Plants that fill sacks with cement, feed or fertiliser still stack many of them by hand. It is heavy, dusty work, and a line stops when nobody is there to do it. They need a floor-standing palletizing robot arm with a fork gripper. It lifts each sack off a roller conveyor, turns it and lays it on a pallet.

The hall is indoor and dusty, and runs two shifts. Mains, compressed air and a separate control cabinet are on site. A sack must never fall because air or power fails, and the arm must then stay where it stopped. Plant fitters without special training do the greasing and repairs. It is a mid-priced machine: it must cost clearly less than a large general-purpose robot.

| Need | Target or limit |
|---|---|
| Load at the wrist, gripper included | 120 kg |
| Sacks | up to 50 kg, 600 x 300 mm, 110 to 150 mm thick |
| Rate, 50 kg sacks at 1.6 m radius | 1,200 an hour |
| Working radius of the gripper's centre | 1,150 to 2,100 mm |
| Turn of the arm; turn of the sack | 300 degrees; 270 degrees |
| Stack | from a 144 mm EUR pallet to 2,000 mm above the floor |
| Repeatability | 2 mm |
| Conveyor | 40 mm rollers at 68 mm pitch, open between them from both sides |
| Base on the floor | at most 900 x 900 mm |
| Mass with gripper | at most 1,000 kg |
| Supplies | 380 V three-phase, air at 6 bar |
| Loss of air or power | sack and arm both held |
| Volume | 60 a year |

## Design

**One straight motion for each slide**

The work is mostly straight up, across and straight down. The stack asks for about 1.85 m of height, and the radius for 0.95 m. The wrist must stay level throughout, so four driven axes are enough: waist, reach, lift and wrist.

The obvious layout is a jointed arm with a motor and reducer at the shoulder and another for the elbow. At 2.1 m the payload alone puts 120 x 9.81 x 2.1 = 2.5 kN m on the shoulder, before the links' own weight. That needs more reducers as large as the waist's, and a plain vertical lift keeps both joints working. I choose a pantograph. A horizontal slide carries the front arm's foot, and a vertical slide carries the rear arm's. With links of 1,200 and 1,410 mm and a ratio of 5, the wrist moves six times as far as the reach slide and five times as far as the lift slide, and neither disturbs the other. The payload's pull on the lift screw is 5 x 120 x 9.81 = 5.9 kN at every radius.

The ratio is a real choice. At 10 the lift slide would need only 200 mm, but the force on its screw and the error at the wrist would double. At 3 it would need 667 mm, and the column would grow by as much as the travel. At 5 I get 400 mm for 2,000 at the wrist, and 217 mm of reach for 1,302.

The links' weight raises the lift's holding force to about 14 kN in the worst pose, by my estimate. A 14.3 N m motor through a 2:1 belt and a 10 mm lead gives 14.3 x 2 x 2π / 0.010 x 0.9 = 16.2 kN. The reach needs about 5 kN, and its 7.7 N m motor gives 8.7 kN. Both slides move the wrist at 1.25 m/s. A 2 mm error at the wrist is only 0.33 mm at the reach slide, so I take ball screws and size 30 profile rails, with double wipers against the dust.

**The waist and the floor**

A hollow cycloidal reducer of 100:1 carries the turntable on its own main bearings, which saves a slewing ring. Its 23.9 N m motor gives 23.9 x 100 x 0.8 = 1,900 N m. At full reach the payload tilts it with 120 x 9.81 x 2.32 = 2.7 kN m. The arms add perhaps 2 more, against a rating of 8.8; a hard stop's share is still to be added. Cables for the upper axes rise through the 70 mm hollow.

The pedestal is a bent-plate octagon, 620 across and 900 high, on a 780 mm square floor plate. The height comes from the forks: with the lift run on to its buffers, they still clear the floor by about 74 mm.

**Arms, pivots and a level wrist**

Both arms are 180 x 150 x 4 box tube with 20 mm cheeks. The forearm is a tapering box of 5 mm plate, about 230 deep at the elbow. Held level, payload and wrist bend it there with 141 x 9.81 x 1.41 = 1.95 kN m. Over a section modulus of roughly 210 cm³ that is 9 MPa. Strength is not the issue; stiffness and the life of the welds are.

Six pivots share one design: a 40 mm shaft, two taper roller bearings, seals, and a spacer faced to set the preload. Caps reach through the cheeks on to the inner rings, so one screw on each side clamps the stack. On the elbow's far side and at the foot, sleeves do this, drawn up by the end caps of longer shafts. The front arm's foot runs in two sealed spherical roller bearings. The near one locates it and the far one floats.

A fifth motor could keep the wrist level, but it would hang at the end of the arm. Two rods and an elbow plate do it without control. The load hangs 128 mm ahead of the wrist pin, so it pulls the upper rod with 151 N m / 0.189 m = 0.8 kN, rising to 1.4 kN with the forearm tilted up. If braking reverses the force, the 20 x 2 tube buckles only at about 4.7 kN; the braking force is yet to be calculated.

The wrist housing is sand-cast A356, since every kilogram here costs five at the lift screw. Its 2.4 N m motor and 81:1 reducer give about 155 N m. A gripper and load of some 7 kg m² then reach 220 degrees/s in under 0.2 s.

**Jaws that need no air to hold**

Eight 14 mm tines on each jaw pass between the rollers, with 7 mm to spare on each side. A jaw held shut by air alone would open when the air went. I put a toggle between piston and jaw, and its knee goes more than 5 degrees past centre. The double-solenoid valves also stay put without current.

A padded presser keeps the sack from sliding. If it let go with the air, at 120 degrees/s and 1.6 m the sack would need a friction of 2.09² x 1.6 / 9.81 = 0.7 to stay on. So a pilot-operated check valve in its cylinder's port traps the air, with a hand vent for the fitters. At 750 N the presser brings the friction needed down to 50 x 2.09² x 1.6 / (490 + 2 x 750) = 0.18, and braking adds to that. With a 50 kg sack and 750 N from the presser, each tine carries (490 + 750) / 16 = 78 N. Taken at the tip, 122 mm from the root, that is 78 x 122 / 94 = 101 MPa in the M12 thread's core. Stainless 304 yields at about 205. The thread's fatigue, with its notch and preload, must still be worked out. Tines are threaded and nutted, so a bent one is changed alone.

**Making sixty a year**

At this volume I cut plate, weld it, and only then mill the rail beds and bore the pivots, so that weld distortion is cut away. Casting the arms would need large patterns for few pieces. Shafts and caps are turned, and most gripper plates are cut or milled from 6061. The cover is two vacuum-formed ABS halves, 3.5 mm thick, whose seam runs along the arm slot so that each slides off sideways. Motors, reducers, screws, rails, bearings, belts and pneumatics are bought.

Assembly goes upward: pedestal with waist drive, frame, reach slide, lift slide, arms, forearm, wrist, gripper, then cables and shell. The wrist's conduit follows the two levelling rods. The slides' grease nipples are reached through the arm slot.

**Stopping**

Every servo has a holding brake. The lift screw has a second one of 40 N m for a broken belt, where 14 kN x 0.010 / 2π = 22 N m is needed. Limit switches on either slide stop both, because the links could touch if both ran on to their buffers at far reach.

**Check against the brief**

The model below still lacks the reach screw's brake and a waist stop that holds; both hold up its release.

- Load, 120 kg: met on drive forces; the strength of the whole load path, with the fatigue of its welds, is to be tested.
- Sacks: met. The presser closes on 92 to 167 mm. The jaws leave 342 mm between their plates, 336 at the screw heads. A 600 mm sack overhangs the tines by 55 at each end.
- Rate: to be tested. I estimate about 1,600 N m RMS at the waist for 1,400 cycles an hour, against 1,900 rated. But 1,200 an hour allows 3.0 s, and the cycle in the model takes 7.1, so a faster one must be planned. With full load at full reach I expect only about 800 cycles.
- Radius: met, 1,017 to 2,319 mm.
- Turns: met, 330 degrees each.
- Stack: met at the top; at the bottom only 5 mm is left over the pallet, so the arm's sag under load is to be tested. The tines' lowest sweep runs from 149 to 2,149 mm above the floor.
- Repeatability: to be tested.
- Conveyor: met, 14 mm tines in 68 - 40 = 28 mm gaps.
- Base: met, 780 x 780 mm.
- Mass: met. The budget is 800 kg; my sum of the pieces comes nearer 900, under the limit of 1,000; weighing must confirm it.
- Supplies: met, 380 V and 6 bar.
- Air or power lost: arm held by brakes, jaws by toggles, presser by its trapped air. To be proved on the first machine, with a sack and from full speed.
- Volume: the processes chosen suit 60 a year; the shop hours are not yet counted.
- Price: not costed; it must be, against a large general-purpose robot.
- Two shifts: not shown; the life of screws, rails and bearings must be calculated.
- Upkeep: four grease nipples are in reach. Pivot spacers are faced to measure, so fitters need sets of bearings and spacer matched beforehand to each boss.

Some weak spots stay open. The arm slot is open, so dust reaches the slides; it needs brushes, or proof that the wipers cope. A hard stop at full reach may put 25 kN on one foot bearing; shaft and lug must be checked for it. Beside a sack already laid, the jaws must open above it, so the new sack drops by about its own thickness; the buyer must be asked whether sacks bear that.

Two others must go. The reach has only its motor's brake, behind a belt. If the belt parts, the links' weight can drive the arm, so the reach screw must get its own brake, well above the 5 kN x 0.010 / 2π = 8 N m that would only hold it; its room, and what drops it when the belt parts, are to be worked out. A waist runaway at full speed would bend the stop block, and could swing on past it. The whole stop must be sized to take the arm's swing at full load, full reach and full speed, and hold, and must leave the turn its 300 degrees.

design.py (build123d, millimetres) builds the pieces and their assembly, and ends with product, the parts list, where each made piece names the folder of its shop programs. Its other words: bodies: what moves as one, the first standing still; joins: how the copies of a body hold; joints: a tree, each at 0 in the pose drawn; stops: copies that meet at the end of a range; loops: pins that close a linkage; couples: gears, screws, belts and cables; cables: drawn only; order: each copy with the way it comes from, and how far; show: about six seconds of the product at work; stands: false if it is held, hung or bolted down; mounted: what a wall, door or bench holds; yearly: how many are made in a year; spec: the ratings, loads, sizes and flows of such a product; drives: what moves each axis; tools: tool points with their payload. Part 1 of 6:

FILE: design.py
"""Four-axis pantograph palletizer, 120 kg, with a fork gripper for sacks.

Sizes are laid out on the turntable: x forward along the arm, y to its far side, z up from 600 under the pedestal's top.
Links have x along the link and z along their pivots, toward the near side.
"""
import functools
from math import acos, asin, atan2, cos, degrees, hypot, pi, radians, sin, sqrt, tan

from build123d import *


def polar(radius, angle, about=(0, 0)):
    return about[0] + radius * cos(radians(angle)), about[1] + radius * sin(radians(angle))


def angle_to(a, b):
    return degrees(atan2(b[1] - a[1], b[0] - a[0]))


def meet(a, from_a, b, from_b):
    """The point at given distances from a and b, on the right of the way from a to b."""
    span = hypot(b[0] - a[0], b[1] - a[1])
    return polar(from_a, angle_to(a, b) - degrees(acos((from_a ** 2 + span ** 2 - from_b ** 2) / (2 * from_a * span))), a)


# ---- Linkage
FRONT_ARM, FOREARM, RATIO = 1200, 1410, 5
TAIL = FOREARM / RATIO
REAR_FOOT = FRONT_ARM / RATIO  # rear arm below the short link
ARM_ANGLE, FOREARM_ANGLE, WRIST_ANGLE = 61.5, -51, -5
FOOT = (11, 1149)
ELBOW = polar(FRONT_ARM, ARM_ANGLE, FOOT)
WRIST_PIN = polar(FOREARM, FOREARM_ANGLE, ELBOW)
TAIL_PIN = polar(-TAIL, FOREARM_ANGLE, ELBOW)
LINK_PIN = polar(-TAIL, FOREARM_ANGLE, FOOT)
LIFT_PIN = polar(-REAR_FOOT, ARM_ANGLE, LINK_PIN)
UPPER_CRANK = (135, 132)
LOWER_CRANK = (-165, 95)
TURN_RANGE, WRIST_RANGE = 165, (-239, 91)  # the wrist's gap of 30 degrees is where the junction box would pass under the forearm
REACH_RANGE, LIFT_RANGE = (-97, 120), (-255, 145)  # 1,300 and 2,000 at the wrist
RUN_OUT, SWITCH_LEAD = (12, 15), 1  # from each end of those ranges to the buffers, and to the limit switch

# ---- Screws: head diameter, head height, key, pitch, clearance hole
METRIC = {3: (5.5, 3, 2.5, 0.5, 3.4), 4: (7, 4, 3, 0.7, 4.5), 5: (8.5, 5, 4, 0.8, 5.5), 6: (10, 6, 5, 1, 6.6), 8: (13, 8, 6, 1.25, 9),
          10: (16, 10, 8, 1.5, 11), 12: (18, 12, 10, 1.75, 13.5), 16: (24, 16, 14, 2, 17.5)}
NUTS = {8: (13, 6.8), 10: (16, 8.4), 12: (18, 10.8), 16: (24, 8)}  # across flats, height; M16 is the thin nut
WASHERS, END_WASHER = {6: (6.4, 12, 1.6), 8: (8.4, 16, 1.6), 16: (17, 30, 3)}, (8.4, 30, 5)
LEAD_IN = 1
DOWEL_PRESS, DOWEL_PLAY = 0.02, 0.03  # of a pin in its tight and in its easy hole

# ---- Pedestal
PEDESTAL, PEDESTAL_CORNER, PEDESTAL_WALL, PEDESTAL_BEND = 620, 90, 5, 8
PEDESTAL_TOP, FLOOR_Z = 600, -300  # high enough for the tines to clear the floor with the lift on its buffers
PLATE, TOP_HOLE, TOP_SEAT = 20, 410, (504, 2)
FLOOR, FLOOR_T, FLOOR_HOLE, ANCHOR_SQUARE, ANCHOR_HOLE = 780, 15, 540, 710, 24
WALL_VENT, WALL_VENTS, WALL_VENT_PITCH, WALL_VENT_Z = (240, 6), 10, 28, 350  # behind the waist's motor
LUG_BOLT_Y, LUG_BOLT_Z, LUG_BAR = 70, 562, (200, 30, 20)
PANEL, PANEL_Z, PANEL_WINDOW, PANEL_SCREWS = (300, 300, 6), 0, (250, 250), (276, 276)
SOCKET, SOCKET_CUT, SOCKET_SCREWS, SOCKET_AT = (43, 113, 28), (35, 86), (32, 103), ((-85, 45), (-20, 45))  # heavy-duty housing, size 16 B
AIR_INLET_AT, CELL_BOARD_AT, WAIST_NIPPLE_AT = (-20, -80), (70, 70), (-85, -80)
DUMP_VALVE, DUMP_VALVE_AT, DUMP_VALVE_BOLTS, DUMP_KNOB = (50, 70, 60), (80, -70), (0, 54, 1, 2), (30, 30)
CELL_BOARD, CELL_BOARD_HOLES, CELL_Y, CELL_PEGS = (70, 60), (60, 50), 11, ((-23.25, 6), (23.25, -6))  # the pegs of an AA holder
BOARD, STANDOFF = 1.6, 10
BOARD_POST = (3, 5.5, STANDOFF, 6, 7)  # hexagon standoff: thread, across flats, length, stud, depth of its hole
EARTH_AT, EARTH_LUG_T, LOCK_WASHER = ((-260, 150), (-170, -100)), 1, (6.4, 11, 0.7)  # studs in the pedestal and on the turntable
STOP_BLOCK, STOP_X, STOP_Z, STOP_TOP = (40, 40, 135), -285, 657, 675
STRIKER, STRIKER_X, MASTER_HOLE = (30, 60, 50), 295, 8  # a pin through base plate, striker and top plate finds the waist's zero
WAIST_SWITCHES, WAIST_SWITCH_L = [polar(292, side * 171.4) for side in (1, -1)], 70  # the striker comes over them half a degree past the range

# ---- Waist
HOUSING_D, HOUSING_H, HOUSING_SPIGOT, HOUSING_BOLTS = 500, 40, 8, (232, 8)
HOUSING_Z = PEDESTAL_TOP - TOP_SEAT[1]
SPIGOT_PLAY, PILOT_PLAY = 0.16, 0.1  # of the housing in the top plate, and of the seats for the reducer's case and output
COLLAR_D, COLLAR_WALL, COLLAR_H = 430, 5, 46
# One hollow cycloidal reducer, whose own main bearings carry the turntable
REDUCER_FLANGE, REDUCER_PILOT, GEAR_CASE, REDUCER_DROP, REDUCER_HOLLOW = (368, 30), (310, 60), (300, 55), 85, 70
REDUCER_BOLTS, OUTPUT_D, OUTPUT_TOP, OUTPUT_BOLTS, OUTPUT_SINK, PINION_X, PINION_D = (170, 16), 280, 103, (120, 16), 3, -130, 54
PINION_NOSE, PINION_ROOM, OUTPUT_STEP = (44, 8), 1, 6  # the pinion's closed end, the room round it, and the output's rim above its screw
REDUCER_Z, WAIST_RATIO = HOUSING_Z - HOUSING_SPIGOT, 100
WAIST_DOWEL, HOUSING_PIN, REDUCER_PIN, OUTPUT_PIN = (12, 40), polar(HOUSING_BOLTS[0], 157.5), polar(REDUCER_BOLTS[0], 11.25), polar(OUTPUT_BOLTS[0], 11.25)

# ---- Servo motors: flange, bolt circle, hole, spigot, shaft, shaft length, collar length
HEAVY_MOTOR, BIG_MOTOR, SMALL_MOTOR = (180, 200, 13.5, 114.3, 35, 72, 35), (130, 145, 9, 110, 22, 57, 20), (80, 90, 6.6, 70, 19, 35, 4)
WAIST_MOTOR_LENGTH, MOTOR_LENGTH, LIFT_MOTOR_LENGTH, WRIST_MOTOR_LENGTH, MOTOR_FLANGE = 280, 250, 295, 190, 13

# ---- Turntable frame and slides
BASE_Z, BASE_T, BASE_X = REDUCER_Z + OUTPUT_TOP - OUTPUT_SINK, 25, (-430, 310)
DECK = BASE_Z + BASE_T
SIDE_Y, SIDE_T, COLUMN_TOP = 182, 8, 1515
CABLE_HOLE, P_CLIP_AT, P_CLIP_R, P_CLIP_SCREW, P_CLIP_T = 80, (190, 845), 15, 21, 2
RAIL_Y, RAIL_W, RAIL_H, RAIL_PITCH, RAIL_SINK = 150, 28, 26, 80, 12  # profile rail, size 30
GUIDE_H, BLOCK_W, BLOCK_L, BLOCK_BODY, BLOCK_HOLES = 45, 60, 97, 70, 40
BAR_W, BAR_T, BAR_SHOULDER = 50, 25, 4
REACH_RAIL, LIFT_RAIL = 460, 750
REACH_TRAVEL, LIFT_TRAVEL = (high - low + 2 * over for (low, high), over in zip((REACH_RANGE, LIFT_RANGE), RUN_OUT))  # from buffer to buffer
CARRIAGE_L, BLOCK_SPAN, BRACKET_SHIFT = (200, 260), (104, 200), (0, 27)  # of the reach and the lift
CARRIAGE_W, CARRIAGE_T, PAD = 360, 20, 5  # the blocks' pads are milled into a 25 plate
LIFT_NOTCH = (57, 110)  # lets the rear arm lean back
REACH_DROP, LIFT_BACK, LIFT_RISE = 100, 144, 33  # pivot to the carriage's face, and to its middle
SCREW_D, SCREW_LEAD, SCREW_OFFSET = 40, 10, 60
NUT_D, NUT_L, NUT_FLANGE, NUT_FLATS, NUT_CIRCLE = 63, 90, (93, 14), 70, 78  # DIN 69051 form B
NUT_ANGLES = (15, 45, 135, 165, 195, 225, 315, 345)
JOURNAL, JOURNAL_L, DRIVE_END, DRIVE_END_L = 30, 80, 22, 37
BRACKET_T, BRACKET_W, BRACKET_BACK = 38, 140, 52
FIXED_UNIT, FLOATING_UNIT = (38, 20, 85, 96, 112, 10), (10, 10, 75, 80, 95, 8)  # screw supports: body, flange, pilot, square, bolt circle, thread
THRUST_T, TAIL_T, TONGUE, CROSS, UNIT_SLOT = 38, 30, 52, (10, 92), 42
BRAKE_D, BRAKE_H, BRAKE_SINK, BRAKE_HUB, BRAKE_DISC = 120, 45, 10, 40, (80, 10, 18)
BUFFER, BUFFER_Y, STOP_BUFFER = (32, 40), 54, (30, 12)
SWITCH_L, SWITCH_GAP, SWITCH_RISE = 35, 2, 26  # the limit switches face the guide blocks' sides, above the rails' feet
POST, POST_CORNER, BUTTRESS_Y, BUTTRESS_T = (80, 80, 6), 12, 42, 10
CROSS_WEB_T, CROSS_WEB_GAP, SNIPE = 12, 12, 8  # its gap to the reach motor; corners are cut off to clear the frame's welds
CROSS_RIB_X, CROSS_RIB_SILL, CROSS_RIB_H, CROSS_RIB_HORN = -414, 40, 150, (16, 8, 12)  # a horn's width at its root and tip, and its root radius
DISTRIBUTOR, DISTRIBUTOR_AT, DISTRIBUTOR_BOLTS = (40, 24, 24), [(25 - long / 2, 88) for long in CARRIAGE_L], (26, 0, 2, 1)
BELT_PITCH, BELT_W, PULLEY_W, MOTOR_TEETH, SCREW_TEETH = 8, 30, 38, 22, 44  # HTD 8M
REACH_BELT, LIFT_BELT = (85, 206.1), (99, 262.5)  # teeth, centres
MOTOR_PLATE, MOTOR_PLATE_T, MOTOR_INSET = (150, 136), 10, 69
MOTOR_TRAVEL, MOTOR_SLOT_ANGLE = 7, 60  # within 27 degrees of both belts' lines
BELTS, MOTOR_Y = (REACH_BELT, LIFT_BELT), (MOTOR_INSET - SIDE_Y, SIDE_Y + SIDE_T + MOTOR_INSET)  # the reach motor stands inside the frame, the lift motor outside
MOTOR_AT = [(side * sqrt(belt[1] ** 2 - y ** 2), y) for side, belt, y in zip((-1, 1), BELTS, MOTOR_Y)]
BELT_ANGLES = [degrees(atan2(y, x)) for x, y in MOTOR_AT]
GUARD_T, GUARD_WALL, GUARD_RELIEF, GUARD_HALF = 1.5, 62, 2, ((-62, -26), (-22, -64), (REACH_BELT[1] + 34, -40))
GUARD_POST, GUARD_POSTS = (6, 10, 100, 10, 12), ((72, -22), (72, 22))
NEAR_PAN, FAR_PAN = ((-549, 1), (-545, 122), (-534, 229, 20), (306, 229, 20), (321, 122), (324, 1)), ((-549, 1), (-551, 180), (-535, 309, 20), (278, 309, 20), (326, 180), (324, 1))
PAN_SCREWS = ((-410, 30), (-410, 170), (-250, 170), (270, 170))
LUG_OUT, NEAR_LUG_T, FAR_LUG_T, LUG_R, LUG_EAR = 130, 32, 30, 60, (-106, -10)
LUG_RELIEF = (-50, 10)  # a lug's outer side is milled back below that height, over the guide blocks' screws
RETAINER, RETAINER_BOLTS = (73, 112, 4), (49, 4, 45)
ROD_BRACKET_T, ROD_RELIEF = 20, (50, 4)  # its inner side is milled back from that height, where the lift pivot's screw passes
WEB_T, WEB_R, WEB_Z = 10, 52, 35

# ---- Pivots
SHAFT_D, SEAT_D, TAPER_W, SEAL_W = 40, 68, 19, 7  # taper roller bearings 32008
BOSS_D, BOSS_BORE, BOSS_GAP = 90, 60, 2
SEAT_DEPTH = TAPER_W + SEAL_W + 1
CAP_D, CAP_T, SPIGOT_D, CHEEK_T = 80, 15, 52, 20
SPOT_FACE = (82, 1)  # cut after welding, 0 to 0.2 wider than the stack of caps, cones and spacer: the screws draw the cheeks in and clamp all together
CAP_SEAT = CHEEK_T - SPOT_FACE[1]
SPIGOT_L = CAP_SEAT + BOSS_GAP + SEAL_W + 1
SLEEVE_FLANGE, SPACER_D, SPACER_COLLAR, END_CAP, END_CAP_NOSE = (66, 3), 48, (59, 20), (70, 12), (47, 6)
SPACER_BORE, FOOT_SPACER, ELBOW_SPACER = 40.2, 5, 18
FOOT_BEARING, ELBOW_BEARING = (40, 80, 28), (40, 68, 21)  # BS2-2208 with spherical rollers, and 3008 with two rows of balls
RUNNING, TIGHT = 0.04, 0.03  # play of a slip fit; interference of a P7 bearing seat
TAPER_SEAT, FOOT_SEAT, ELBOW_SEAT = SEAT_D - TIGHT, FOOT_BEARING[1] - TIGHT, ELBOW_BEARING[1] - TIGHT
FLOATING_SEAT = FOOT_BEARING[1] - 0.01  # J7, without a shoulder: the far foot bearing finds its own place

# ---- Arms
ARM_DEPTH, ARM_WIDTH, ARM_WALL, ARM_CORNER, MITRE, LID_T = 180, 150, 4, 10, 30, 3
FORK = ARM_WIDTH / 2
FRONT_TUBE, REAR_TUBE = (152, 975), (662, 1272)  # from the foot
FRONT_MITRES, REAR_MITRES = (MITRE, 0), (MITRE, MITRE)
GABLE_H, GABLE_BEND = 110, 6
FRONT_TOP_CHEEK, FRONT_FOOT_CHEEK = (398, 95), (337, 45)  # length, bevel
REAR_TOP_CHEEK, REAR_FOOT_CHEEK = (250, 16), (755, 85)
FOOT_R, NOSE_SET, BEVEL_LAND = 62, 10, 10
FOREARM_W, FOREARM_T, FOREARM_R, FOREARM_BEND = 124, 5, 62, 6
FOREARM_BACK = ((-TAIL - FOREARM_R, 56), (-70, 170), (215, 168))
FOREARM_RIBS = (120, 700)

# ---- Levelling
ELBOW_PLATE_Y, ELBOW_PLATE_T = FORK + CAP_SEAT + SLEEVE_FLANGE[1] + ELBOW_SPACER, 25
BALL_W, ROD_END_L, ROD_END_D = 21, 66, 42  # rod end M16
ROD_D, ROD_WALL, ROD_SLEEVE, ROD_START, ROD_SPIGOT = 20, 2, (25, 45), 42, 15
UPPER_ROD_Y = ELBOW_PLATE_Y - WASHERS[16][2] - BALL_W / 2
LOWER_ROD_Y = ELBOW_PLATE_Y + ELBOW_PLATE_T + WASHERS[16][2] + BALL_W / 2
CONDUIT_D, CONDUIT_RISE, CONDUIT_CLIPS, LOWER_CLIPS = 25, 56, (295, 530), (230, 590, 950)

# ---- Wrist
WRIST_AHEAD, WRIST_DROP, WRIST_FLOOR = 128, 57, 22
WRIST_HALF = UPPER_ROD_Y - BALL_W / 2 - WASHERS[16][2]
WRIST_FORK = WRIST_HALF - CHEEK_T
WRIST_NOSE_X, WRIST_EYE_R, WRIST_TOP_R, WRIST_THROAT = 114, 46, 26, 73
WRIST_LIP, WRIST_SILL, WRIST_LUG = (290, 134, -125), 34, (44, 32, 30)
ARCH_HALF, ARCH_W, ARCH_T, ARCH_LEG, ARCH_RISE, ARCH_SEAT = 62, 30, 10, 20, 22, 108
HEAD_D, HEAD_H, HEAD_PILOT, HEAD_BOLTS, HEAD_OUTPUT, HEAD_DROP = 140, 18, (108, 28), (62, 16), 108, 46  # cycloidal reducer
HEAD_STEP, HEAD_BORE, HEAD_OUTPUT_BOLTS, HEAD_PIN = (100, 3), (50, 6), (40, 6), polar(40, 30)  # ISO 9409-1-80-6-M8
HEAD_PINION, HEAD_PINION_NOSE, HEAD_POCKET = (28, 32), (26, 6), 21  # the output's pocket clears the pinion's screw
HEAD_NIPPLE_ANGLE, WRIST_RATIO = 236.25, 81
TOOL_FLANGE_D, TOOL_FLANGE_H, TOOL_RECESS, TOOL_BOLTS, TOOL_SPIGOT = 215, 25, 2, (95, 6, 20), (100, 4)
TOOL_SEAT = HEAD_STEP[0] + 0.05  # F7 on the ISO 9409 flange's h8, so that pilot and dowel go in together
TOOL_DOWEL, TOOL_PIN, HEAD_PIN_DEPTH, HEAD_PIN_PROUD = (8, 20), polar(TOOL_BOLTS[0], 170), 12, 8

# ---- Shell: the side outline at the seam as (x, z, corner radius), from the front's lower edge
SHELL_OUTLINE = ((295, 610, 0), (427, 850, 32), (427, 1072, 32), (155, 1350, 2200), (-285, 1612, 60), (-690, 1612, 100), (-690, 850, 32), (-502, 610, 0))
SHELL_BOTTOM, SHELL_WAIST, SHELL_EDGE = 684, 850, 20
SHELL_WALL = 3.5
SEAM_Y, SEAM_W, SHELL_DRAFT = 122, 10, 1.5
NEAR_SHELL = (-122, -272, -238, (24, 25, 34, 40, 18, 20, 18))  # crease, side, side at the bottom, how far each face is drawn in at the side
FAR_SHELL = (180, 345, 318, (56, 62, 40, 28, 14, 20, 18))
SLOT_FRONT, SLOT_NOTCH, SLOT_REAR, SLOT_TURN, SLOT_R, NOTCH_Y = (392, 1105), (212, 1270), (-690, 1470), (-660, 1585), 22, 176
SIDE_VENTS, SIDE_VENT, SIDE_VENT_PITCH, SIDE_VENT_X, SIDE_VENT_LEAN = 11, (150, 9), 48, -110, 42
FRONT_VENTS, FRONT_VENT_PITCH, VENT_Z = (2, 4), (108, 28), 762
FRONT_VENT_LEAN = 51  # routed on the slant because the half is too tall to stand on its back
FRONT_VENT = (88 * cos(radians(FRONT_VENT_LEAN)), 12)
MESH, MESH_HOLE, MESH_PITCH = (212, 126, 0.8), 5, 8
SHELL_BAR, SHELL_SCREW_Y, SHELL_HOLE = (45, 12), (-105, 105, 142), 8
TRIM_W, TRIM_PROUD = 4, 2.5

# ---- Gripper: x along the tine rows, y along the beams, z = 0 on the jaw shafts
BEAM, BEAM_X, BEAM_Z, BEAM_SLOT, BEAM_SLOT_Z = (30, 624, 50), 115, 82, (6.6, 2, 11, 9), 12.5
BEAM_CORE, SLOT_NUT, SLOT_FLANK = (5, 9), (10.6, 16, 6), 3
DECK_PLATE, ADAPTER, TOP_PLATE = (260, 226, 8), (206, 226, 27), (206, 226, 10)
ADAPTER_WALL, ADAPTER_BOLTS = 24, (90, (-104, -88, -72, 72, 88, 104))
DECK_BOLTS = (-90, 0, 90)
ADAPTER_DOWEL, ADAPTER_PINS = (8, 40), [(side * ADAPTER_BOLTS[0], 0) for side in (1, -1)]
JAW_Y, JAW_OPEN, JAW_SHAFT, JAW_STUB, JAW_BEARING = 150, 45, 30, 20, (20, 47, 14)  # 6204
JAW_SEAT = JAW_BEARING[1] - 0.01  # K7
JAW_BLOCK, JAW_BLOCK_BOLTS, JAW_LEDGE, BUFFER_PLATE_T = (30, 100, 79), 38, (95, 12), 8
SWING_X, SWING_T, SWING_R, HUB_D, HUB_L, LOCK_D, LOCK_GRIP = 142, 12, 35, 55, 26, 38, 0.04
SWING_KNEE, SWING_TOE, TINE_CHAMFER = (48, 25), 13, 3.5
JAW_BUFFER, JAW_BUFFER_OUT = (25, 16), 36
TINES, TINE_PITCH, TINE_D, TINE_OUT, TINE_TOP, TINE_DROP, TINE_TIP, TINE_BEND, TINE_THREAD = 8, 68, 14, 38, 115, 236, 84, 21, 90
TINE_BAR, TINE_BAR_Z, BAR_BOLT = (524, 30, 22), -169, -7
SIDE_PLATE, SIDE_PLATE_TOP, SCALLOP, SIDE_PLATE_BOLTS = (524, 124, 2), -98, 14, (-204, -68, 68, 204)
BARREL_D, BARREL_L, PISTON_ROD, STROKE, TRUNNION, CYLINDER_Z = 58, 170, 20, 55, 102, 66.5  # bore 50; trunnion outside and above the jaw shaft
CYLINDER_PLATE_T, TRUNNION_X, TRUNNION_T, TRUNNION_BOLTS, LEDGE_BOLTS = 12, 30, 12, (-8, 42), (66, 86)
TRUNNION_PIN = (12, TRUNNION_T + 1.3, 10, 11, 18)  # shoulder and its length, thread and its length, head
# Each piston works its jaw through a toggle. Drawn right in, it has taken the knee 5 degrees past centre, and the jaw stays shut without air
CRANK_PIVOT, CRANK, TOGGLE_LINK, LEVER, PIN_REACH = (-2, 94), 40, 45, 65, 130
CRANK_T, CLEVIS_W, TOGGLE_T, LEVER_T, TOGGLE_R, TOGGLE_GAP = 12, 25, 6, 8, 11, 0.5
CRANK_PIN, KNEE_PIN, LEVER_PIN = (12, 80), (10, 36), (8, 14)
KNEE = meet(CRANK_PIVOT, CRANK, (TRUNNION, CYLINDER_Z), PIN_REACH)
LEVER_END = meet((0, 0), LEVER, KNEE, TOGGLE_LINK)
GUIDED, GUIDED_BOLTS, GUIDED_PLATE_T = (120, 54, 125), (96, 30), 12  # it hangs by its rods' plate, and its body carries the presser
PRESSER_STROKE, PRESSER_OUT = 75, 45  # drawn in, it leaves 167 over the tines
PRESSER_BAR, PRESSER_PAD, PRESSER_Y, PRESSER_T, PRESSER_BOLTS, PRESSER_PAIR = (424, 40, 20), 5, 70, 6, (-195, -70, 70, 195), 20
VALVE_PLATE, VALVE_PLATE_Y, VALVE_Y, REGULATOR_Y = (220, 48, 6), -30, -42, 38
VALVE_PLATE_BOLTS, VALVE_BOLTS, REGULATOR_BOLTS = ((-128, -1), (-128, 1), (72, 1)), 72, 34
MANIFOLD, MANIFOLD_Y = (24, 150, 36), -190
BOX, BOX_AT, BOX_WALL, BOX_LID, BOX_PLATE_T = (64, 100, 84), (68, 110), 3, 10, 5
IO_BOARD, IO_BOARD_HOLES = (40, 80), (32, 72)
SENSOR_HUB, SENSOR_HUB_UP, SENSOR_HUB_BOLTS, TRUNK_AT, TRUNK_HOLE = (56, 44, 26), 24, (44, 0, 2, 1), (23.5, 10), 8

# ---- Frames
ARM = Pos(0, 0, -FLOOR_Z) * Rot(0, 0, -90)
UP, DOWN = (Align.CENTER, Align.CENTER, Align.MIN), (Align.CENTER, Align.CENTER, Align.MAX)
FLIP = Rot(180, 0, 0)


def frame(origin, z_dir=(0, 0, 1), x_dir=None):
    return Plane(origin, x_dir or ((0, 1, 0) if abs(z_dir[0]) > 1e-6 else (1, 0, 0)), z_dir).location


def link(pin, angle=0, y=0):
    return ARM * frame((pin[0], y, pin[1]), (0, -1, 0)) * Rot(0, 0, angle)


def moved(point, by):
    return point[0] + by[0], point[1] + by[1]


def circle_of(radius, count, start=0):
    return [polar(radius, start + 360 * k / count) for k in range(count)]


def grid(dx, dy, nx=2, ny=2):
    return [((i - (nx - 1) / 2) * dx, (j - (ny - 1) / 2) * dy) for i in range(nx) for j in range(ny)]


def clear(thread):
    """Radius of the clearance hole for a screw."""
    return METRIC[thread][4] / 2


def outline(*corners):
    """A face from its corners: (x, y), or (x, y, radius) where it is rounded."""
    points, ends, edges = [Vector(*c[:2]) for c in corners], [], []
    for k, (corner, point) in enumerate(zip(corners, points)):
        radius = corner[2] if len(corner) > 2 else 0
        back, on = (points[k - 1] - point).normalized(), (points[(k + 1) % len(points)] - point).normalized()
        half = acos(max(-1, min(1, back.dot(on)))) / 2
        ends.append((point + back * (radius / tan(half)), point + (back + on).normalized() * (radius / sin(half) - radius), point + on * (radius / tan(half))) if radius else (point,))
    for here, there in zip(ends, ends[1:] + ends[:1]):
        if len(here) == 3:
            edges.append(Edge.make_three_point_arc(*here))
        if (there[0] - here[-1]).length > 1e-6:
            edges.append(Edge.make_line(here[-1], there[0]))
    face = Face(Wire(edges))
    return face if face.normal_at().Z > 0 else -face


def wrapped(*discs):
    """A face whose edge runs anticlockwise round discs (x, y, radius); 0 is a corner, a negative radius a hollow."""
    runs, edges = [], []
    for a, b in zip(discs, discs[1:] + discs[:1]):
        normal = degrees(atan2(b[1] - a[1], b[0] - a[0]) - acos((a[2] - b[2]) / hypot(b[0] - a[0], b[1] - a[1])))
        runs.append((polar(a[2], normal, a), polar(b[2], normal, b), normal))
    for disc, before, after in zip(discs, runs[-1:] + runs, runs):
        if disc[2]:
            sweep = (after[2] - before[2]) % 360 - 360 * (disc[2] < 0)
            edges.append(Edge.make_three_point_arc(before[1], polar(disc[2], before[2] + sweep / 2, disc), after[0]))
        edges.append(Edge.make_line(after[0], after[1]))
    return Face(Wire(edges))


def section(*corners):
    """Half section (radius, z) of a turned piece."""
    return Plane.XZ * outline(*corners)


def offset_corners(corners, by):
    """The corners of an open line whose stretches are each moved to their left."""
    lines = []
    for a, b, step in zip(corners, corners[1:], by):
        way = Vector(b[0] - a[0], b[1] - a[1]).normalized()
        left = Vector(-way.Y, way.X) * step
        lines.append((Vector(*a[:2]) + left, Vector(*b[:2]) + left, way))
    inner = [a + u * ((b - a).cross(v).Z / u.cross(v).Z) for (a, _, u), (b, _, v) in zip(lines, lines[1:])]
    return [(p.X, p.Y) for p in (lines[0][0], *inner, lines[-1][1])]


def strip(corners, thickness):
    """Section of a bent sheet: corners are its outside, with their outside radii; the metal lies to their left."""
    inside = offset_corners(corners, [thickness] * len(corners))
    return outline(*corners, *[(*p, c[2] - thickness) if len(c) > 2 and c[2] else p for p, c in zip(inside, corners)][::-1])


def bored(places, diameter, depth=None):
    """Plain holes down the z of each place: right through, or to a depth."""
    add([place * Solid.make_cylinder(diameter / 2, depth or 400, Plane.XY.offset(-(depth or 200))) for place in places], mode=Mode.SUBTRACT)


def tapped(places, thread, depth):
    """Blind tapped holes down the z of each place, with the tap drill's run-out."""
    pitch = METRIC[thread][3]
    bored(places, thread, depth)
    bored(places, round(thread - pitch + 0.01, 1), depth + 3 * pitch)


def bearing_seat(size, seat, z, shoulder):
    """A seat down from z, with its lead-in and a shoulder for the outer ring."""
    bored([Pos()], size[1] - 2 * shoulder)
    bored([Pos(0, 0, z)], seat, size[2])
    add(Solid.make_cone(seat / 2, seat / 2 + LEAD_IN / 2, LEAD_IN / 2, Plane.XY.offset(z - LEAD_IN / 2)), mode=Mode.SUBTRACT)


def on_top(points, z):
    return [Pos(*p, z) for p in points]


# ---------------------------------------------------------------- Standard parts
@functools.cache
def make_cap_screw(thread, length):
    head, high, key = METRIC[thread][:3]
    with BuildPart() as screw:  # ISO 4762
        revolve(section((0, -length), (thread / 2 - 0.5, -length), (thread / 2, 0.5 - length), (thread / 2, 0), (head / 2, 0), (head / 2, high * 0.9), (head / 2 - high * 0.1, high), (0, high)))
        with BuildSketch(Plane.XY.offset(high)):
            RegularPolygon(key / 2, 6, major_radius=False)
        extrude(amount=-0.55 * high, mode=Mode.SUBTRACT)
    return screw.part


def make_button_screw(thread, length):
    with BuildPart() as screw:  # ISO 7380
        revolve(section((0, -length), (thread / 2, -length), (thread / 2, 0), (0.875 * thread, 0), (0.875 * thread, 0.55 * thread, 0.45 * thread), (0, 0.55 * thread)))
        with BuildSketch(Plane.XY.offset(0.55 * thread)):
            RegularPolygon(thread / 3, 6, major_radius=False)
        extrude(amount=-0.35 * thread, mode=Mode.SUBTRACT)
    return screw.part


def hexagon(flats, high):
    with BuildPart() as prism:
        with BuildSketch():
            RegularPolygon(flats / 2, 6, major_radius=False)
        extrude(amount=high)
        revolve(section((0, 0), (flats * 0.49, 0), (flats * 0.6, flats * 0.06), (flats * 0.6, high - flats * 0.06), (flats * 0.49, high), (0, high)), mode=Mode.INTERSECT)
    return prism.part


def make_hex_bolt(thread, length):
    with BuildPart() as bolt:  # ISO 4017
        add(hexagon(1.5 * thread, 0.625 * thread))
        Cylinder(thread / 2, length, align=DOWN)
    return bolt.part


@functools.cache
def make_nut(thread):
    with BuildPart() as nut:
        add(hexagon(*NUTS[thread]))
        Hole(thread / 2)
    return nut.part


def make_lock_nut(thread):
    flats, high = NUTS[thread]
    with BuildPart() as nut:  # ISO 7040
        add(hexagon(flats, high))
        Cylinder(0.45 * flats, high + 0.3 * thread, align=UP)
        Hole(thread / 2)
    return nut.part


@functools.cache
def make_ring(bore, outside, high):
    with BuildPart() as ring:
        Cylinder(outside / 2, high, align=UP)
        Hole(bore / 2)
    return ring.part


def make_dowel(diameter, length):
    with BuildPart() as pin:
        Cylinder(diameter / 2, length, align=UP)
        chamfer(pin.edges().filter_by(GeomType.CIRCLE), diameter / 10)
    return pin.part


NIPPLE_THREAD = 5.5


def make_grease_nipple():
    with BuildPart() as nipple:  # DIN 71412 A
        add(hexagon(7, 3))
        revolve(section((0, -NIPPLE_THREAD), (3, -NIPPLE_THREAD), (3, 3), (2.4, 4.5), (3.25, 7, 1), (2, 9.5), (0, 9.5)))
    return nipple.part


def make_elbow_nipple():
    with BuildPart() as nipple:  # DIN 71412 C
        Box(9, 9, 12, align=UP)
        Cylinder(3, NIPPLE_THREAD, align=DOWN)
        with Locations(frame((2, 0, 7.5), (1, 0, 0))):
            add(make_grease_nipple())
    return nipple.part


def make_standoff(thread, flats, long, stud, deep):
    with BuildPart() as post:
        add(hexagon(flats, long))
        Cylinder(thread / 2, stud, align=DOWN)
        bored([Pos(0, 0, long)], thread, deep)
    return post.part


def make_buffer(size, thread, stud):
    with BuildPart() as buffer:
        revolve(section((0, -stud), (thread / 2, -stud), (thread / 2, 0), (size[0] / 2, 0), (size[0] / 2, size[1], 3), (0, size[1])))
    return buffer.part


def make_bearing_ring(size, outer):
    bore, outside, wide = size
    middle, ball = (bore + outside) / 4, (outside - bore) * 0.14
    track = [(middle - ball, wide / 2 - ball), (middle, wide / 2), (middle - ball, wide / 2 + ball)]
    with BuildPart() as ring:  # the balls or rollers are drawn as one ridge on the inner ring
        if outer:
            revolve(section((outside / 2, wide, 0.6), (middle + ball, wide), (middle + ball, wide - 0.5), (middle - ball + 0.05, wide - 0.5), *[(r + 0.05, z) for r, z in track[::-1]],
                            (middle - ball + 0.05, 0.5), (middle + ball, 0.5), (middle + ball, 0), (outside / 2, 0, 0.6)))
        else:
            revolve(section((bore / 2, 0, 0.6), (middle - ball, 0), *track, (middle - ball, wide), (bore / 2, wide, 0.6)))
    return ring.part


def make_taper_cup():
    with BuildPart() as cup:
        revolve(section((28.2, 0), (SEAT_D / 2, 0, 1), (SEAT_D / 2, 14.5), (31.8, 14.5)))
    return cup.part


def make_taper_cone():
    with BuildPart() as cone:  # inner ring, rollers and cage as one
        revolve(section((SHAFT_D / 2, 0), (24, 0), (24, 1.5), (28.53, 1.5), (31.76, 14.5), (31, 16), (27, 16), (27, TAPER_W), (SHAFT_D / 2, TAPER_W, 1)))
    return cone.part


def make_shaft_seal():
    lip, case = SPIGOT_D / 2 - RUNNING / 2, SEAT_D / 2
    with BuildPart() as seal:
        revolve(section((case, 0), (case, SEAL_W), (lip + 1, SEAL_W), (lip + 1, 3.5), (lip, 2), (lip + 1, 0.5), (lip + 3, 0.5), (lip + 3, 5), (case - 2, 5), (case - 2, 0)))
    return seal.part


def make_rod_end():
    with BuildPart() as eye:
        Cylinder(ROD_END_D / 2, 15)
        fillet(eye.edges().filter_by(GeomType.CIRCLE), 2)
        revolve(outline((17, 0), (ROD_END_L, 0), (ROD_END_L, 7), (ROD_END_L - 1, 8), (26, 8), (17, 7.4)), axis=Axis.X)
        Sphere(14.32, mode=Mode.SUBTRACT)
    return eye.part


def make_rod_end_ball():
    with BuildPart() as ball:
        Sphere(14.29)
        Box(30, 30, BALL_W, mode=Mode.INTERSECT)
        Hole(8)
    return ball.part


# ---------------------------------------------------------------- Bought drives
def keyway(shaft, low, high, play=0.0):
    """Parallel key, DIN 6885, toward x."""
    wide, proud = (6, 2.5) if shaft <= 22 else (10, 3)
    return Solid.make_box(shaft / 2 + proud + 3 * play, wide + play, high - low, Plane((0, -(wide + play) / 2, low)))


def motor_bolts(size):
    return circle_of(size[1] / 2, 4, 45)


def shaft_tap(size):
    """Thread and depth of the hole in a motor shaft's end."""
    return (6, 16) if size is SMALL_MOTOR else (8, 20)


def motor_plugs(size, length):
    """Power and encoder plugs, on the motor's +x side."""
    return Pos(size[0] / 2, 0, 0.75 * size[0] - length) * Rot(0, 90, 0), Pos(size[0] * 0.36, 0, 18 - length) * Rot(0, 90, 0)


def make_motor(size, length):
    flange, circle, hole, spigot, shaft = size[:5]
    with BuildPart() as motor:
        Box(flange, flange, MOTOR_FLANGE, align=DOWN)
        Cylinder(circle / 2 + hole * 0.9, MOTOR_FLANGE, align=DOWN, mode=Mode.INTERSECT)
        with BuildSketch(Plane.XY.offset(-MOTOR_FLANGE)):  # stator and brake
            Rectangle(flange, flange)
            Rectangle(circle - 2 * hole, circle - 2 * hole, rotation=45, mode=Mode.INTERSECT)
        extrude(amount=MOTOR_FLANGE + 36 - length)
        Cylinder(flange * 0.37, length, align=DOWN)  # encoder cover
        Cylinder(spigot / 2 - 0.02, 3, align=UP)
        for plug, radius in zip(motor_plugs(size, length), (0.11 * flange, 0.08 * flange)):
            with Locations(plug):
                Cylinder(radius, 0.3 * flange)
        bored(on_top(motor_bolts(size), 0), hole, MOTOR_FLANGE)
        bored([Pos(0, 0, 3)], shaft + 6.1, 40)
        bored([Pos(0, 0, -37)], flange * 0.5 + 0.1, length * 0.4 + 0.1)
    return motor.part


def make_motor_shaft(size, length):
    flange, shaft, reach, collar = size[0], *size[4:]
    with BuildPart() as rotor:
        revolve(section((0, -37.05 - length * 0.4), (flange / 4, -37.05 - length * 0.4), (flange / 4, -37.05), (shaft / 2 + 3, -37.05), (shaft / 2 + 3, collar), (shaft / 2, collar),
                        (shaft / 2, reach - 1), (shaft / 2 - 1, reach), (0, reach)))
        add(keyway(shaft, collar + 3, reach - 3))
        bored([Pos(0, 0, reach)], *shaft_tap(size))
    return rotor.part


def output_profile(play):
    """The output's outside from its centre gear upward, with the main bearings as one ridge."""
    gear, rim = -PINION_X - PINION_D / 2 - 0.1 + play, OUTPUT_D / 2 + play
    return [(gear, -50 - play), (gear, OUTPUT_STEP - play), (rim, OUTPUT_STEP - play), (rim, 20 - play), (rim + 6, 20 - play), (rim + 6, 40 + play), (rim, 40 + play)]


def make_waist_reducer():
    teeth = HEAVY_MOTOR[6] + PULLEY_W + PINION_ROOM
    with BuildPart() as case:
        Cylinder(REDUCER_FLANGE[0] / 2, REDUCER_FLANGE[1], align=DOWN)
        Cylinder(GEAR_CASE[0] / 2, GEAR_CASE[1], align=DOWN)
        Cylinder(REDUCER_PILOT[0] / 2, REDUCER_PILOT[1], align=UP)
        with BuildSketch(Plane((PINION_X, 0, -REDUCER_DROP))):  # the motor's adapter
            Rectangle(HEAVY_MOTOR[0], HEAVY_MOTOR[0])
            Circle(HEAVY_MOTOR[1] / 2 + 12, mode=Mode.INTERSECT)
        extrude(amount=REDUCER_DROP - GEAR_CASE[1])
        with Locations((PINION_X, 0, -REDUCER_FLANGE[1])):
            Cylinder(PINION_D / 2 + 10, GEAR_CASE[1] - REDUCER_FLANGE[1], align=DOWN)
        with Locations(Pos(100, 0, -GEAR_CASE[1]) * FLIP):  # drain plug
            add(hexagon(17, 7))
        revolve(section((0, -REDUCER_DROP), (REDUCER_HOLLOW / 2, -REDUCER_DROP), (REDUCER_HOLLOW / 2, -50.1), *output_profile(0.1), (OUTPUT_D / 2 + 0.1, OUTPUT_TOP), (0, OUTPUT_TOP)), mode=Mode.SUBTRACT)
        for across, deep in ((HEAVY_MOTOR[3], 4), (PINION_D + 0.8, teeth), (PINION_NOSE[0] + 2 * PINION_ROOM, teeth + PINION_NOSE[1]), (METRIC[8][0] + 2 * PINION_ROOM, REDUCER_DROP + OUTPUT_STEP)):
            bored([Pos(PINION_X, 0, deep - REDUCER_DROP)], across, deep)  # the motor comes in from below with its pinion on
        bored(on_top(circle_of(*REDUCER_BOLTS), 0), 12, REDUCER_FLANGE[1])
        bored([Pos(*REDUCER_PIN)], WAIST_DOWEL[0] - DOWEL_PRESS, WAIST_DOWEL[1] / 2)
        bored([Pos(PINION_X + x, y, 24 - REDUCER_DROP) for x, y in motor_bolts(HEAVY_MOTOR)], 12, 24)
    return case.part


def make_waist_output():
    bore, rim = REDUCER_HOLLOW / 2, OUTPUT_D / 2
    with BuildPart() as output:
        revolve(section((bore, -50), *output_profile(0), (rim, OUTPUT_TOP - LEAD_IN / 2), (rim - LEAD_IN / 2, OUTPUT_TOP), (bore, OUTPUT_TOP)))
        bored(on_top(circle_of(*OUTPUT_BOLTS), OUTPUT_TOP), 12, 26)
        bored([Pos(*OUTPUT_PIN, OUTPUT_TOP)], WAIST_DOWEL[0] + DOWEL_PLAY, WAIST_DOWEL[1] / 2)
    return output.part


def make_input_gear(outside, high, motor, nose):
    """It slides on over the motor's key, and a screw through its closed end draws it against the shaft's collar."""
    bore, rim, hole, end = motor[4] / 2, outside / 2, clear(shaft_tap(motor)[0]), high + nose[1]
    with BuildPart() as gear:
        revolve(section((bore, 0), (rim, 0), (rim, high - LEAD_IN / 2), (rim - LEAD_IN / 2, high), (nose[0] / 2, high), (nose[0] / 2, end), (hole, end), (hole, high), (bore, high)))
        add(keyway(motor[4], 0, high, 0.02), mode=Mode.SUBTRACT)
    return gear.part


HEAD_PORT = Rot(0, 0, HEAD_NIPPLE_ANGLE) * frame((HEAD_D / 2, 0, -HEAD_H / 2), (1, 0, 0), (0, 0, -1))


def make_wrist_reducer():
    pilot, high = HEAD_PILOT
    with BuildPart() as case:
        revolve(section((45.1, -HEAD_H), (HEAD_D / 2, -HEAD_H, 1), (HEAD_D / 2, 0), (pilot / 2 - 0.02, 0), (pilot / 2 - 0.02, high, 1), (SMALL_MOTOR[3] / 2, high), (SMALL_MOTOR[3] / 2, high - 3.9),
                        (14.1, high - 3.9), (14.1, 2), (48.1, 2), (48.1, -8), (45.1, -8)))
        bored(on_top(circle_of(*HEAD_BOLTS), 0), 6.6)
        bored(on_top(motor_bolts(SMALL_MOTOR), high), 6, 15)
        bored([HEAD_PORT], 6, 8)
    return case.part


def make_wrist_output():
    step, shoulder = HEAD_STEP[0] / 2 - 0.02, HEAD_STEP[1] - HEAD_DROP
    with BuildPart() as output:
        revolve(section((0, -HEAD_DROP), (step, -HEAD_DROP, 0.5), (step, shoulder), (HEAD_OUTPUT / 2, shoulder, 1), (HEAD_OUTPUT / 2, -HEAD_H - 0.5), (45, -HEAD_H - 0.5), (45, -7.9), (48, -7.9), (48, 1.9),
                        (14.1, 1.9), (14.1, -HEAD_POCKET), (0, -HEAD_POCKET)))
        bored([Pos(0, 0, -HEAD_DROP) * FLIP], *HEAD_BORE)
        bored(on_top(circle_of(*HEAD_OUTPUT_BOLTS), 18 - HEAD_DROP), 8, 18)
        bored([Pos(*HEAD_PIN, -HEAD_DROP) * FLIP], TOOL_DOWEL[0] + DOWEL_PLAY, HEAD_PIN_DEPTH)
    return output.part


def rail_section(play):
    wide, waist = RAIL_W / 2 + play, 10.25 + play
    half = [(wide, -play), (wide, 12), (waist, 15), (waist, 17.5), (wide, 21), (wide, RAIL_H - 1.3 + play), (wide - 1.3, RAIL_H + play)]
    return Plane.YZ * outline(*half, *[(-y, z) for y, z in half[::-1]])


def rail_holes(length):
    return grid(RAIL_PITCH, 0, (length - 18) // RAIL_PITCH + 1, 1)


def make_rail(length):
    with BuildPart() as rail:
        extrude(rail_section(0), amount=length / 2, both=True)
        with Locations(*on_top(rail_holes(length), RAIL_H)):
            CounterBoreHole(4.5, 7, RAIL_SINK)
    return rail.part


def make_guide_block():
    with BuildPart() as block:
        with Locations((0, 0, 6)):
            Box(BLOCK_BODY, BLOCK_W, GUIDE_H - 6, align=UP)
            Box(BLOCK_L, BLOCK_W - 2, GUIDE_H - 8, align=UP)  # end caps with their wipers
        extrude(rail_section(0.05), amount=BLOCK_L, both=True, mode=Mode.SUBTRACT)
        bored(on_top(grid(BLOCK_HOLES, BLOCK_HOLES), GUIDE_H), 8, 11)
    return block.part


def thread_length(travel):
    return travel + 2 * BUFFER[1] + BRACKET_T + THRUST_T - FIXED_UNIT[0] + TAIL_T - FLOATING_UNIT[0]

def screw_ends(travel, braked):
    """The keyed ends, with z outward from their shoulders: one for the pulley, and on the lift one for the brake."""
    return [Pos(0, 0, -JOURNAL_L) * FLIP, Pos(0, 0, thread_length(travel) + sum(FLOATING_UNIT[:2]))][:1 + braked]


def make_ball_screw(travel, braked):
    top = thread_length(travel)
    tail = top + sum(FLOATING_UNIT[:2])
    with BuildPart() as screw:
        revolve(section((0, -JOURNAL_L), (JOURNAL / 2, -JOURNAL_L), (JOURNAL / 2, 0), (SCREW_D / 2, 0), (SCREW_D / 2, top), (JOURNAL / 2, top), (JOURNAL / 2, tail - 1), (JOURNAL / 2 - 1, tail), (0, tail)))
        for end in screw_ends(travel, braked):
            revolve(end * section((0, 0), (DRIVE_END / 2, 0), (DRIVE_END / 2, DRIVE_END_L - 1), (DRIVE_END / 2 - 1, DRIVE_END_L), (0, DRIVE_END_L)))
            add(end * keyway(DRIVE_END, 3, DRIVE_END_L - 3))
            bored([end * Pos(0, 0, DRIVE_END_L)], 8, 20)
    return screw.part


NUT_BOLTS = [polar(NUT_CIRCLE / 2, angle) for angle in NUT_ANGLES]


def make_ball_nut():
    with BuildPart() as nut:
        with BuildSketch():
            Circle(NUT_FLANGE[0] / 2)
            Rectangle(NUT_FLANGE[0], NUT_FLATS, mode=Mode.INTERSECT)
        extrude(amount=-NUT_FLANGE[1])
        Cylinder(NUT_D / 2 - 0.01, NUT_L - NUT_FLANGE[1], align=UP)
        bored([Pos()], SCREW_D)
        bored(on_top(NUT_BOLTS, 0), 9, NUT_FLANGE[1])
    return nut.part


FIXED_BOLTS, FLOATING_BOLTS = (circle_of(size[4] / 2, 4, 45) for size in (FIXED_UNIT, FLOATING_UNIT))


def unit_track(rows, low, high, play):
    land = JOURNAL / 2 + 7 + play
    return [(land, low), *[p for z in rows for p in ((land, z - 4), (land + 4, z), (land, z + 4))], (land, high)]


def make_screw_support(size, rows):
    body, flange, pilot, square, circle, thread = size
    with BuildPart() as unit:
        Cylinder(pilot / 2 - 0.02, body, align=UP)
        with BuildSketch():
            RectangleRounded(square, square, 5)
        extrude(amount=-flange)
        revolve(section((0, -flange), *unit_track(rows, -flange, body, 0.05), (0, body)), mode=Mode.SUBTRACT)
        bored(on_top(circle_of(circle / 2, 4, 45), 0), METRIC[thread][4], flange)
    return unit.part


FIXED_ROWS, FLOATING_ROWS = (-6, 24), (2,)


def make_fixed_sleeve():
    body, flange = FIXED_UNIT[:2]
    with BuildPart() as sleeve:  # the bearing's inner ring, its shaft washers and the lock nut as one
        revolve(section((JOURNAL / 2, -flange - 20), (24, -flange - 20), (24, -flange - 2), *unit_track(FIXED_ROWS, -flange - 2, body, 0), (JOURNAL / 2, body)))
    return sleeve.part


def make_floating_sleeve():
    with BuildPart() as sleeve:
        revolve(section((JOURNAL / 2, -6), *unit_track(FLOATING_ROWS, -6, FLOATING_UNIT[0], 0), (JOURNAL / 2, FLOATING_UNIT[0])))
    return sleeve.part


def rotor_profile(play, high):
    hub, disc = BRAKE_HUB / 2 + play, BRAKE_DISC[0] / 2 + play
    return [(0, 0), (hub, 0), (hub, BRAKE_DISC[1] - play), (disc, BRAKE_DISC[1] - play), (disc, BRAKE_DISC[2] + play), (hub, BRAKE_DISC[2] + play), (hub, high), (0, high)]


def make_screw_brake():
    with BuildPart() as brake:
        Cylinder(BRAKE_D / 2, BRAKE_H, align=UP)
        chamfer(brake.edges().group_by(Axis.Z)[-1], 2)
        revolve(section(*rotor_profile(0.2, BRAKE_H)), mode=Mode.SUBTRACT)
        with Locations(*on_top(FLOATING_BOLTS, BRAKE_H)):
            CounterBoreHole(clear(8), 7.5, BRAKE_SINK)
    return brake.part


def make_brake_rotor():
    with BuildPart() as rotor:  # the lined disc and the hub that it slides on as one
        revolve(section(*rotor_profile(0, PULLEY_W)))
        Hole(DRIVE_END / 2)
        add(keyway(DRIVE_END, 0, PULLEY_W, 0.02), mode=Mode.SUBTRACT)
    return rotor.part


def make_distributor():
    with BuildPart() as block:
        Box(*DISTRIBUTOR, align=DOWN)
        bored(on_top(grid(*DISTRIBUTOR_BOLTS), 0), 6, 12)
        bored([Pos()], 4, 12)  # inlet, sealed to the carriage by an O-ring
    return block.part


BELT_BACK, BELT_LAND, BELT_TOOTH = 1.55, 0.69, ((1, 3.1), (2.3, 1.6), (2.7, 0))


def pitch_radius(teeth):
    return teeth * BELT_PITCH / (2 * pi)


def make_pulley(teeth, shaft):
    tip = pitch_radius(teeth) - BELT_LAND
    with BuildPart() as pulley:
        with BuildSketch():
            Circle(tip)
            with PolarLocations(tip, teeth):
                add(outline((1, 3.3), (-3.5, 2.4, 1.9), (-3.5, -2.4, 1.9), (1, -3.3)), mode=Mode.SUBTRACT)
        extrude(amount=PULLEY_W / 2 - 3, both=True)
        with Locations((0, 0, PULLEY_W / 2 - 1.5), (0, 0, 1.5 - PULLEY_W / 2)):
            Cylinder(tip + 4, 3)
        Hole(shaft / 2)
        add(keyway(shaft, -PULLEY_W, PULLEY_W, 0.02), mode=Mode.SUBTRACT)
    return pulley.part


def belt_course(centres):
    """Slant and length of a belt's straight runs; the screw's pulley is at the origin and the motor's on x."""
    slant = asin((pitch_radius(SCREW_TEETH) - pitch_radius(MOTOR_TEETH)) / centres)
    return slant, centres * cos(slant)


def belt_phases(centres):
    """Angles of a belt tooth on the screw's pulley and on the motor's."""
    slant, run = belt_course(centres)
    return 90 - degrees(slant), 90 - degrees(slant + (-run % BELT_PITCH) / pitch_radius(MOTOR_TEETH))


def make_belt(teeth, centres):
    big, small = pitch_radius(SCREW_TEETH), pitch_radius(MOTOR_TEETH)
    slant, run = belt_course(centres)
    wrap = small * (pi - 2 * slant)

    def point(along, out):
        along %= teeth * BELT_PITCH
        if along < run:
            return (big + out) * sin(slant) + along * cos(slant), (big + out) * cos(slant) - along * sin(slant)
        if along < run + wrap:
            return polar(small + out, 90 - degrees(slant + (along - run) / small), (centres, 0))
        along -= run + wrap
        if along < run:
            return centres + (small + out) * sin(slant) - along * cos(slant), -(small + out) * cos(slant) - along * sin(slant)
        return polar(big + out, degrees(slant - (along - run) / big) - 90)
    flanks = [(-u, depth) for u, depth in BELT_TOOTH[::-1]] + list(BELT_TOOTH)
    inside = Wire.make_polygon([point(k * BELT_PITCH + u, -BELT_LAND - depth) for k in range(teeth) for u, depth in flanks])
    with BuildPart() as belt:
        extrude(Face(wrapped((0, 0, big + BELT_BACK), (centres, 0, small + BELT_BACK)).outer_wire(), [inside]), amount=BELT_W, dir=(0, 0, 1))
    return belt.part


SWITCH_IN = SIDE_T + SIDE_Y - RAIL_Y - BLOCK_W / 2 - SWITCH_GAP
SWITCH_OUT = SWITCH_L - SWITCH_IN


def make_limit_switch():
    with BuildPart() as switch:
        Cylinder(6, SWITCH_OUT, align=UP)
        Cylinder(6, SWITCH_IN, align=DOWN)
        add(hexagon(17, 4))  # lock nut
    return switch.part


WAIST_SWITCH_UP = BASE_Z - STRIKER[2] - SWITCH_GAP - PEDESTAL_TOP


def make_waist_switch():
    with BuildPart() as switch:
        Cylinder(6, WAIST_SWITCH_UP, align=UP)
        Cylinder(6, WAIST_SWITCH_L - WAIST_SWITCH_UP, align=DOWN)
        add(hexagon(17, 4))  # lock nut
    return switch.part


def make_dump_valve():
    with BuildPart() as valve:
        Box(*DUMP_VALVE, align=DOWN)
        Cylinder(DUMP_KNOB[0] / 2, DUMP_KNOB[1], align=UP)
        with Locations((0, 0, -DUMP_VALVE[2])):  # coil
            Box(24, 30, 34, align=DOWN)
        with Locations(frame((0, -DUMP_VALVE[1] / 2, -DUMP_VALVE[2] / 2), (0, -1, 0))):  # silencer
            Cone(9, 7, 16, align=UP)
        bored([frame((0, 0, DUMP_KNOB[1] - 8), (1, 0, 0))], 7)  # for a padlock
        bored(on_top(grid(*DUMP_VALVE_BOLTS), 0), 6, 12)
    return valve.part


def make_cable_bush():
    bore, outside = REDUCER_HOLLOW / 2, CABLE_HOLE / 2 + 0.5
    with BuildPart() as bush:
        revolve(section((bore, -20), (outside - 2, -20), (outside, -16), (outside, 0), (outside + 5, 0), (outside + 5, 3), (bore, 3, 2.5)))
    return bush.part


def make_p_clip():
    with BuildPart() as clip:
        with BuildSketch(Plane.XZ):
            with Locations((0, P_CLIP_R)):
                Circle(P_CLIP_R)
            Rectangle(P_CLIP_SCREW + 7, P_CLIP_T, align=(Align.MIN, Align.MIN))
            with Locations((0, P_CLIP_R)):
                Circle(CONDUIT_D / 2, mode=Mode.SUBTRACT)
        extrude(amount=7.5, both=True)
        bored([Pos(P_CLIP_SCREW, 0)], 6.4)
    return clip.part


def make_socket():
    with BuildPart() as housing:
        Box(*SOCKET[:2], 4, align=UP)
        Box(SOCKET[0] - 4, SOCKET[1] - 20, SOCKET[2], align=UP)
        Box(SOCKET_CUT[0] - 1, SOCKET_CUT[1] - 4, 16, align=DOWN)
        with Locations((0, 0, SOCKET[2])):
            Box(SOCKET[0] - 10, SOCKET[1] - 26, 12, align=DOWN, mode=Mode.SUBTRACT)
            with Locations((SOCKET[0] / 2 - 6, 20, 0)):  # key
                Box(4, 6, 12, align=DOWN)
        bored(on_top(grid(*SOCKET_SCREWS), 0), 4.5)
    return housing.part


def make_gland(thread, shank):
    with BuildPart() as gland:
        add(hexagon(thread + 6, 6))
        revolve(section((0, -shank), (thread / 2, -shank), (thread / 2, 6), (thread / 2 + 2.5, 6), (thread / 2 + 2.5, 22, 4), (0, 22)))
        Hole(thread / 2 - 2)
    return gland.part


def make_earth_lug():
    with BuildPart() as lug:
        with BuildSketch():
            Circle(6)
            Rectangle(14, 6, align=(Align.MIN, Align.CENTER))
        extrude(amount=EARTH_LUG_T)
        Hole(3.2)
        with Locations(frame((11, 0, 3), (1, 0, 0))):
            Cylinder(2.9, 10, align=UP)
    return lug.part


def make_conduit_clip():
    with BuildPart() as clip:
        with BuildSketch():
            Circle(ROD_D / 2 + 2)
            with Locations((0, CONDUIT_RISE)):
                Circle(CONDUIT_D / 2 + 3)
            Rectangle(4, CONDUIT_RISE, align=(Align.CENTER, Align.MIN))
            Circle(ROD_D / 2, mode=Mode.SUBTRACT)
            with Locations((0, CONDUIT_RISE)):
                Circle(CONDUIT_D / 2 + 1, mode=Mode.SUBTRACT)
        extrude(amount=6, both=True)
    return clip.part


# ---------------------------------------------------------------- Bought parts of the gripper
AIR_PORTS = (24 - BARREL_L + 15, -36)


def make_jaw_cylinder():
    rear, nose = 15 - BARREL_L, 15
    with BuildPart() as barrel:
        revolve(section((0, rear - 2), (15, rear - 2), (15, rear), (BARREL_D / 2, rear, 3), (BARREL_D / 2, rear + 34), (BARREL_D / 2 - 1, rear + 36), (BARREL_D / 2 - 1, -48), (BARREL_D / 2, -46),
                        (BARREL_D / 2, nose, 2), (15, nose), (15, nose + 5), (PISTON_ROD / 2 + 0.03, nose + 5), (PISTON_ROD / 2 + 0.03, -30), (19, -30), (19, -50 - STROKE), (0, -50 - STROKE)))
        with Locations(frame((0, 1 - BARREL_D / 2, rear + 16), (0, -1, 0))):  # the cushion's needle
            add(hexagon(12, 9))
            Cone(5.5, 3.5, 22, align=UP)
        bored([frame((side * BARREL_D / 2, 0, z), (side, 0, 0)) for side in (1, -1) for z in (0, rear + 16)], 10, 14)
        bored([frame((0, BARREL_D / 2, z), (0, 1, 0)) for z in AIR_PORTS], 10, 8)
        bored(on_top(circle_of(22.5, 4, 45), rear + 8), 6, 8)
    return barrel.part


def make_piston_rod():
    with BuildPart() as rod:
        revolve(section((0, -50), (18.95, -50), (18.95, -30), (PISTON_ROD / 2, -30), (PISTON_ROD / 2, PIN_REACH - 40), (0, PIN_REACH - 40)))
        with Locations((0, 0, PIN_REACH - 42)):  # clevis
            Box(CLEVIS_W, 24, 54, align=UP)
            with Locations((0, 0, 12)):
                Box(CRANK_T + 0.6, 24, 42, align=UP, mode=Mode.SUBTRACT)
        bored([frame((0, 0, PIN_REACH), (1, 0, 0))], KNEE_PIN[0] + 0.05)
    return rod.part
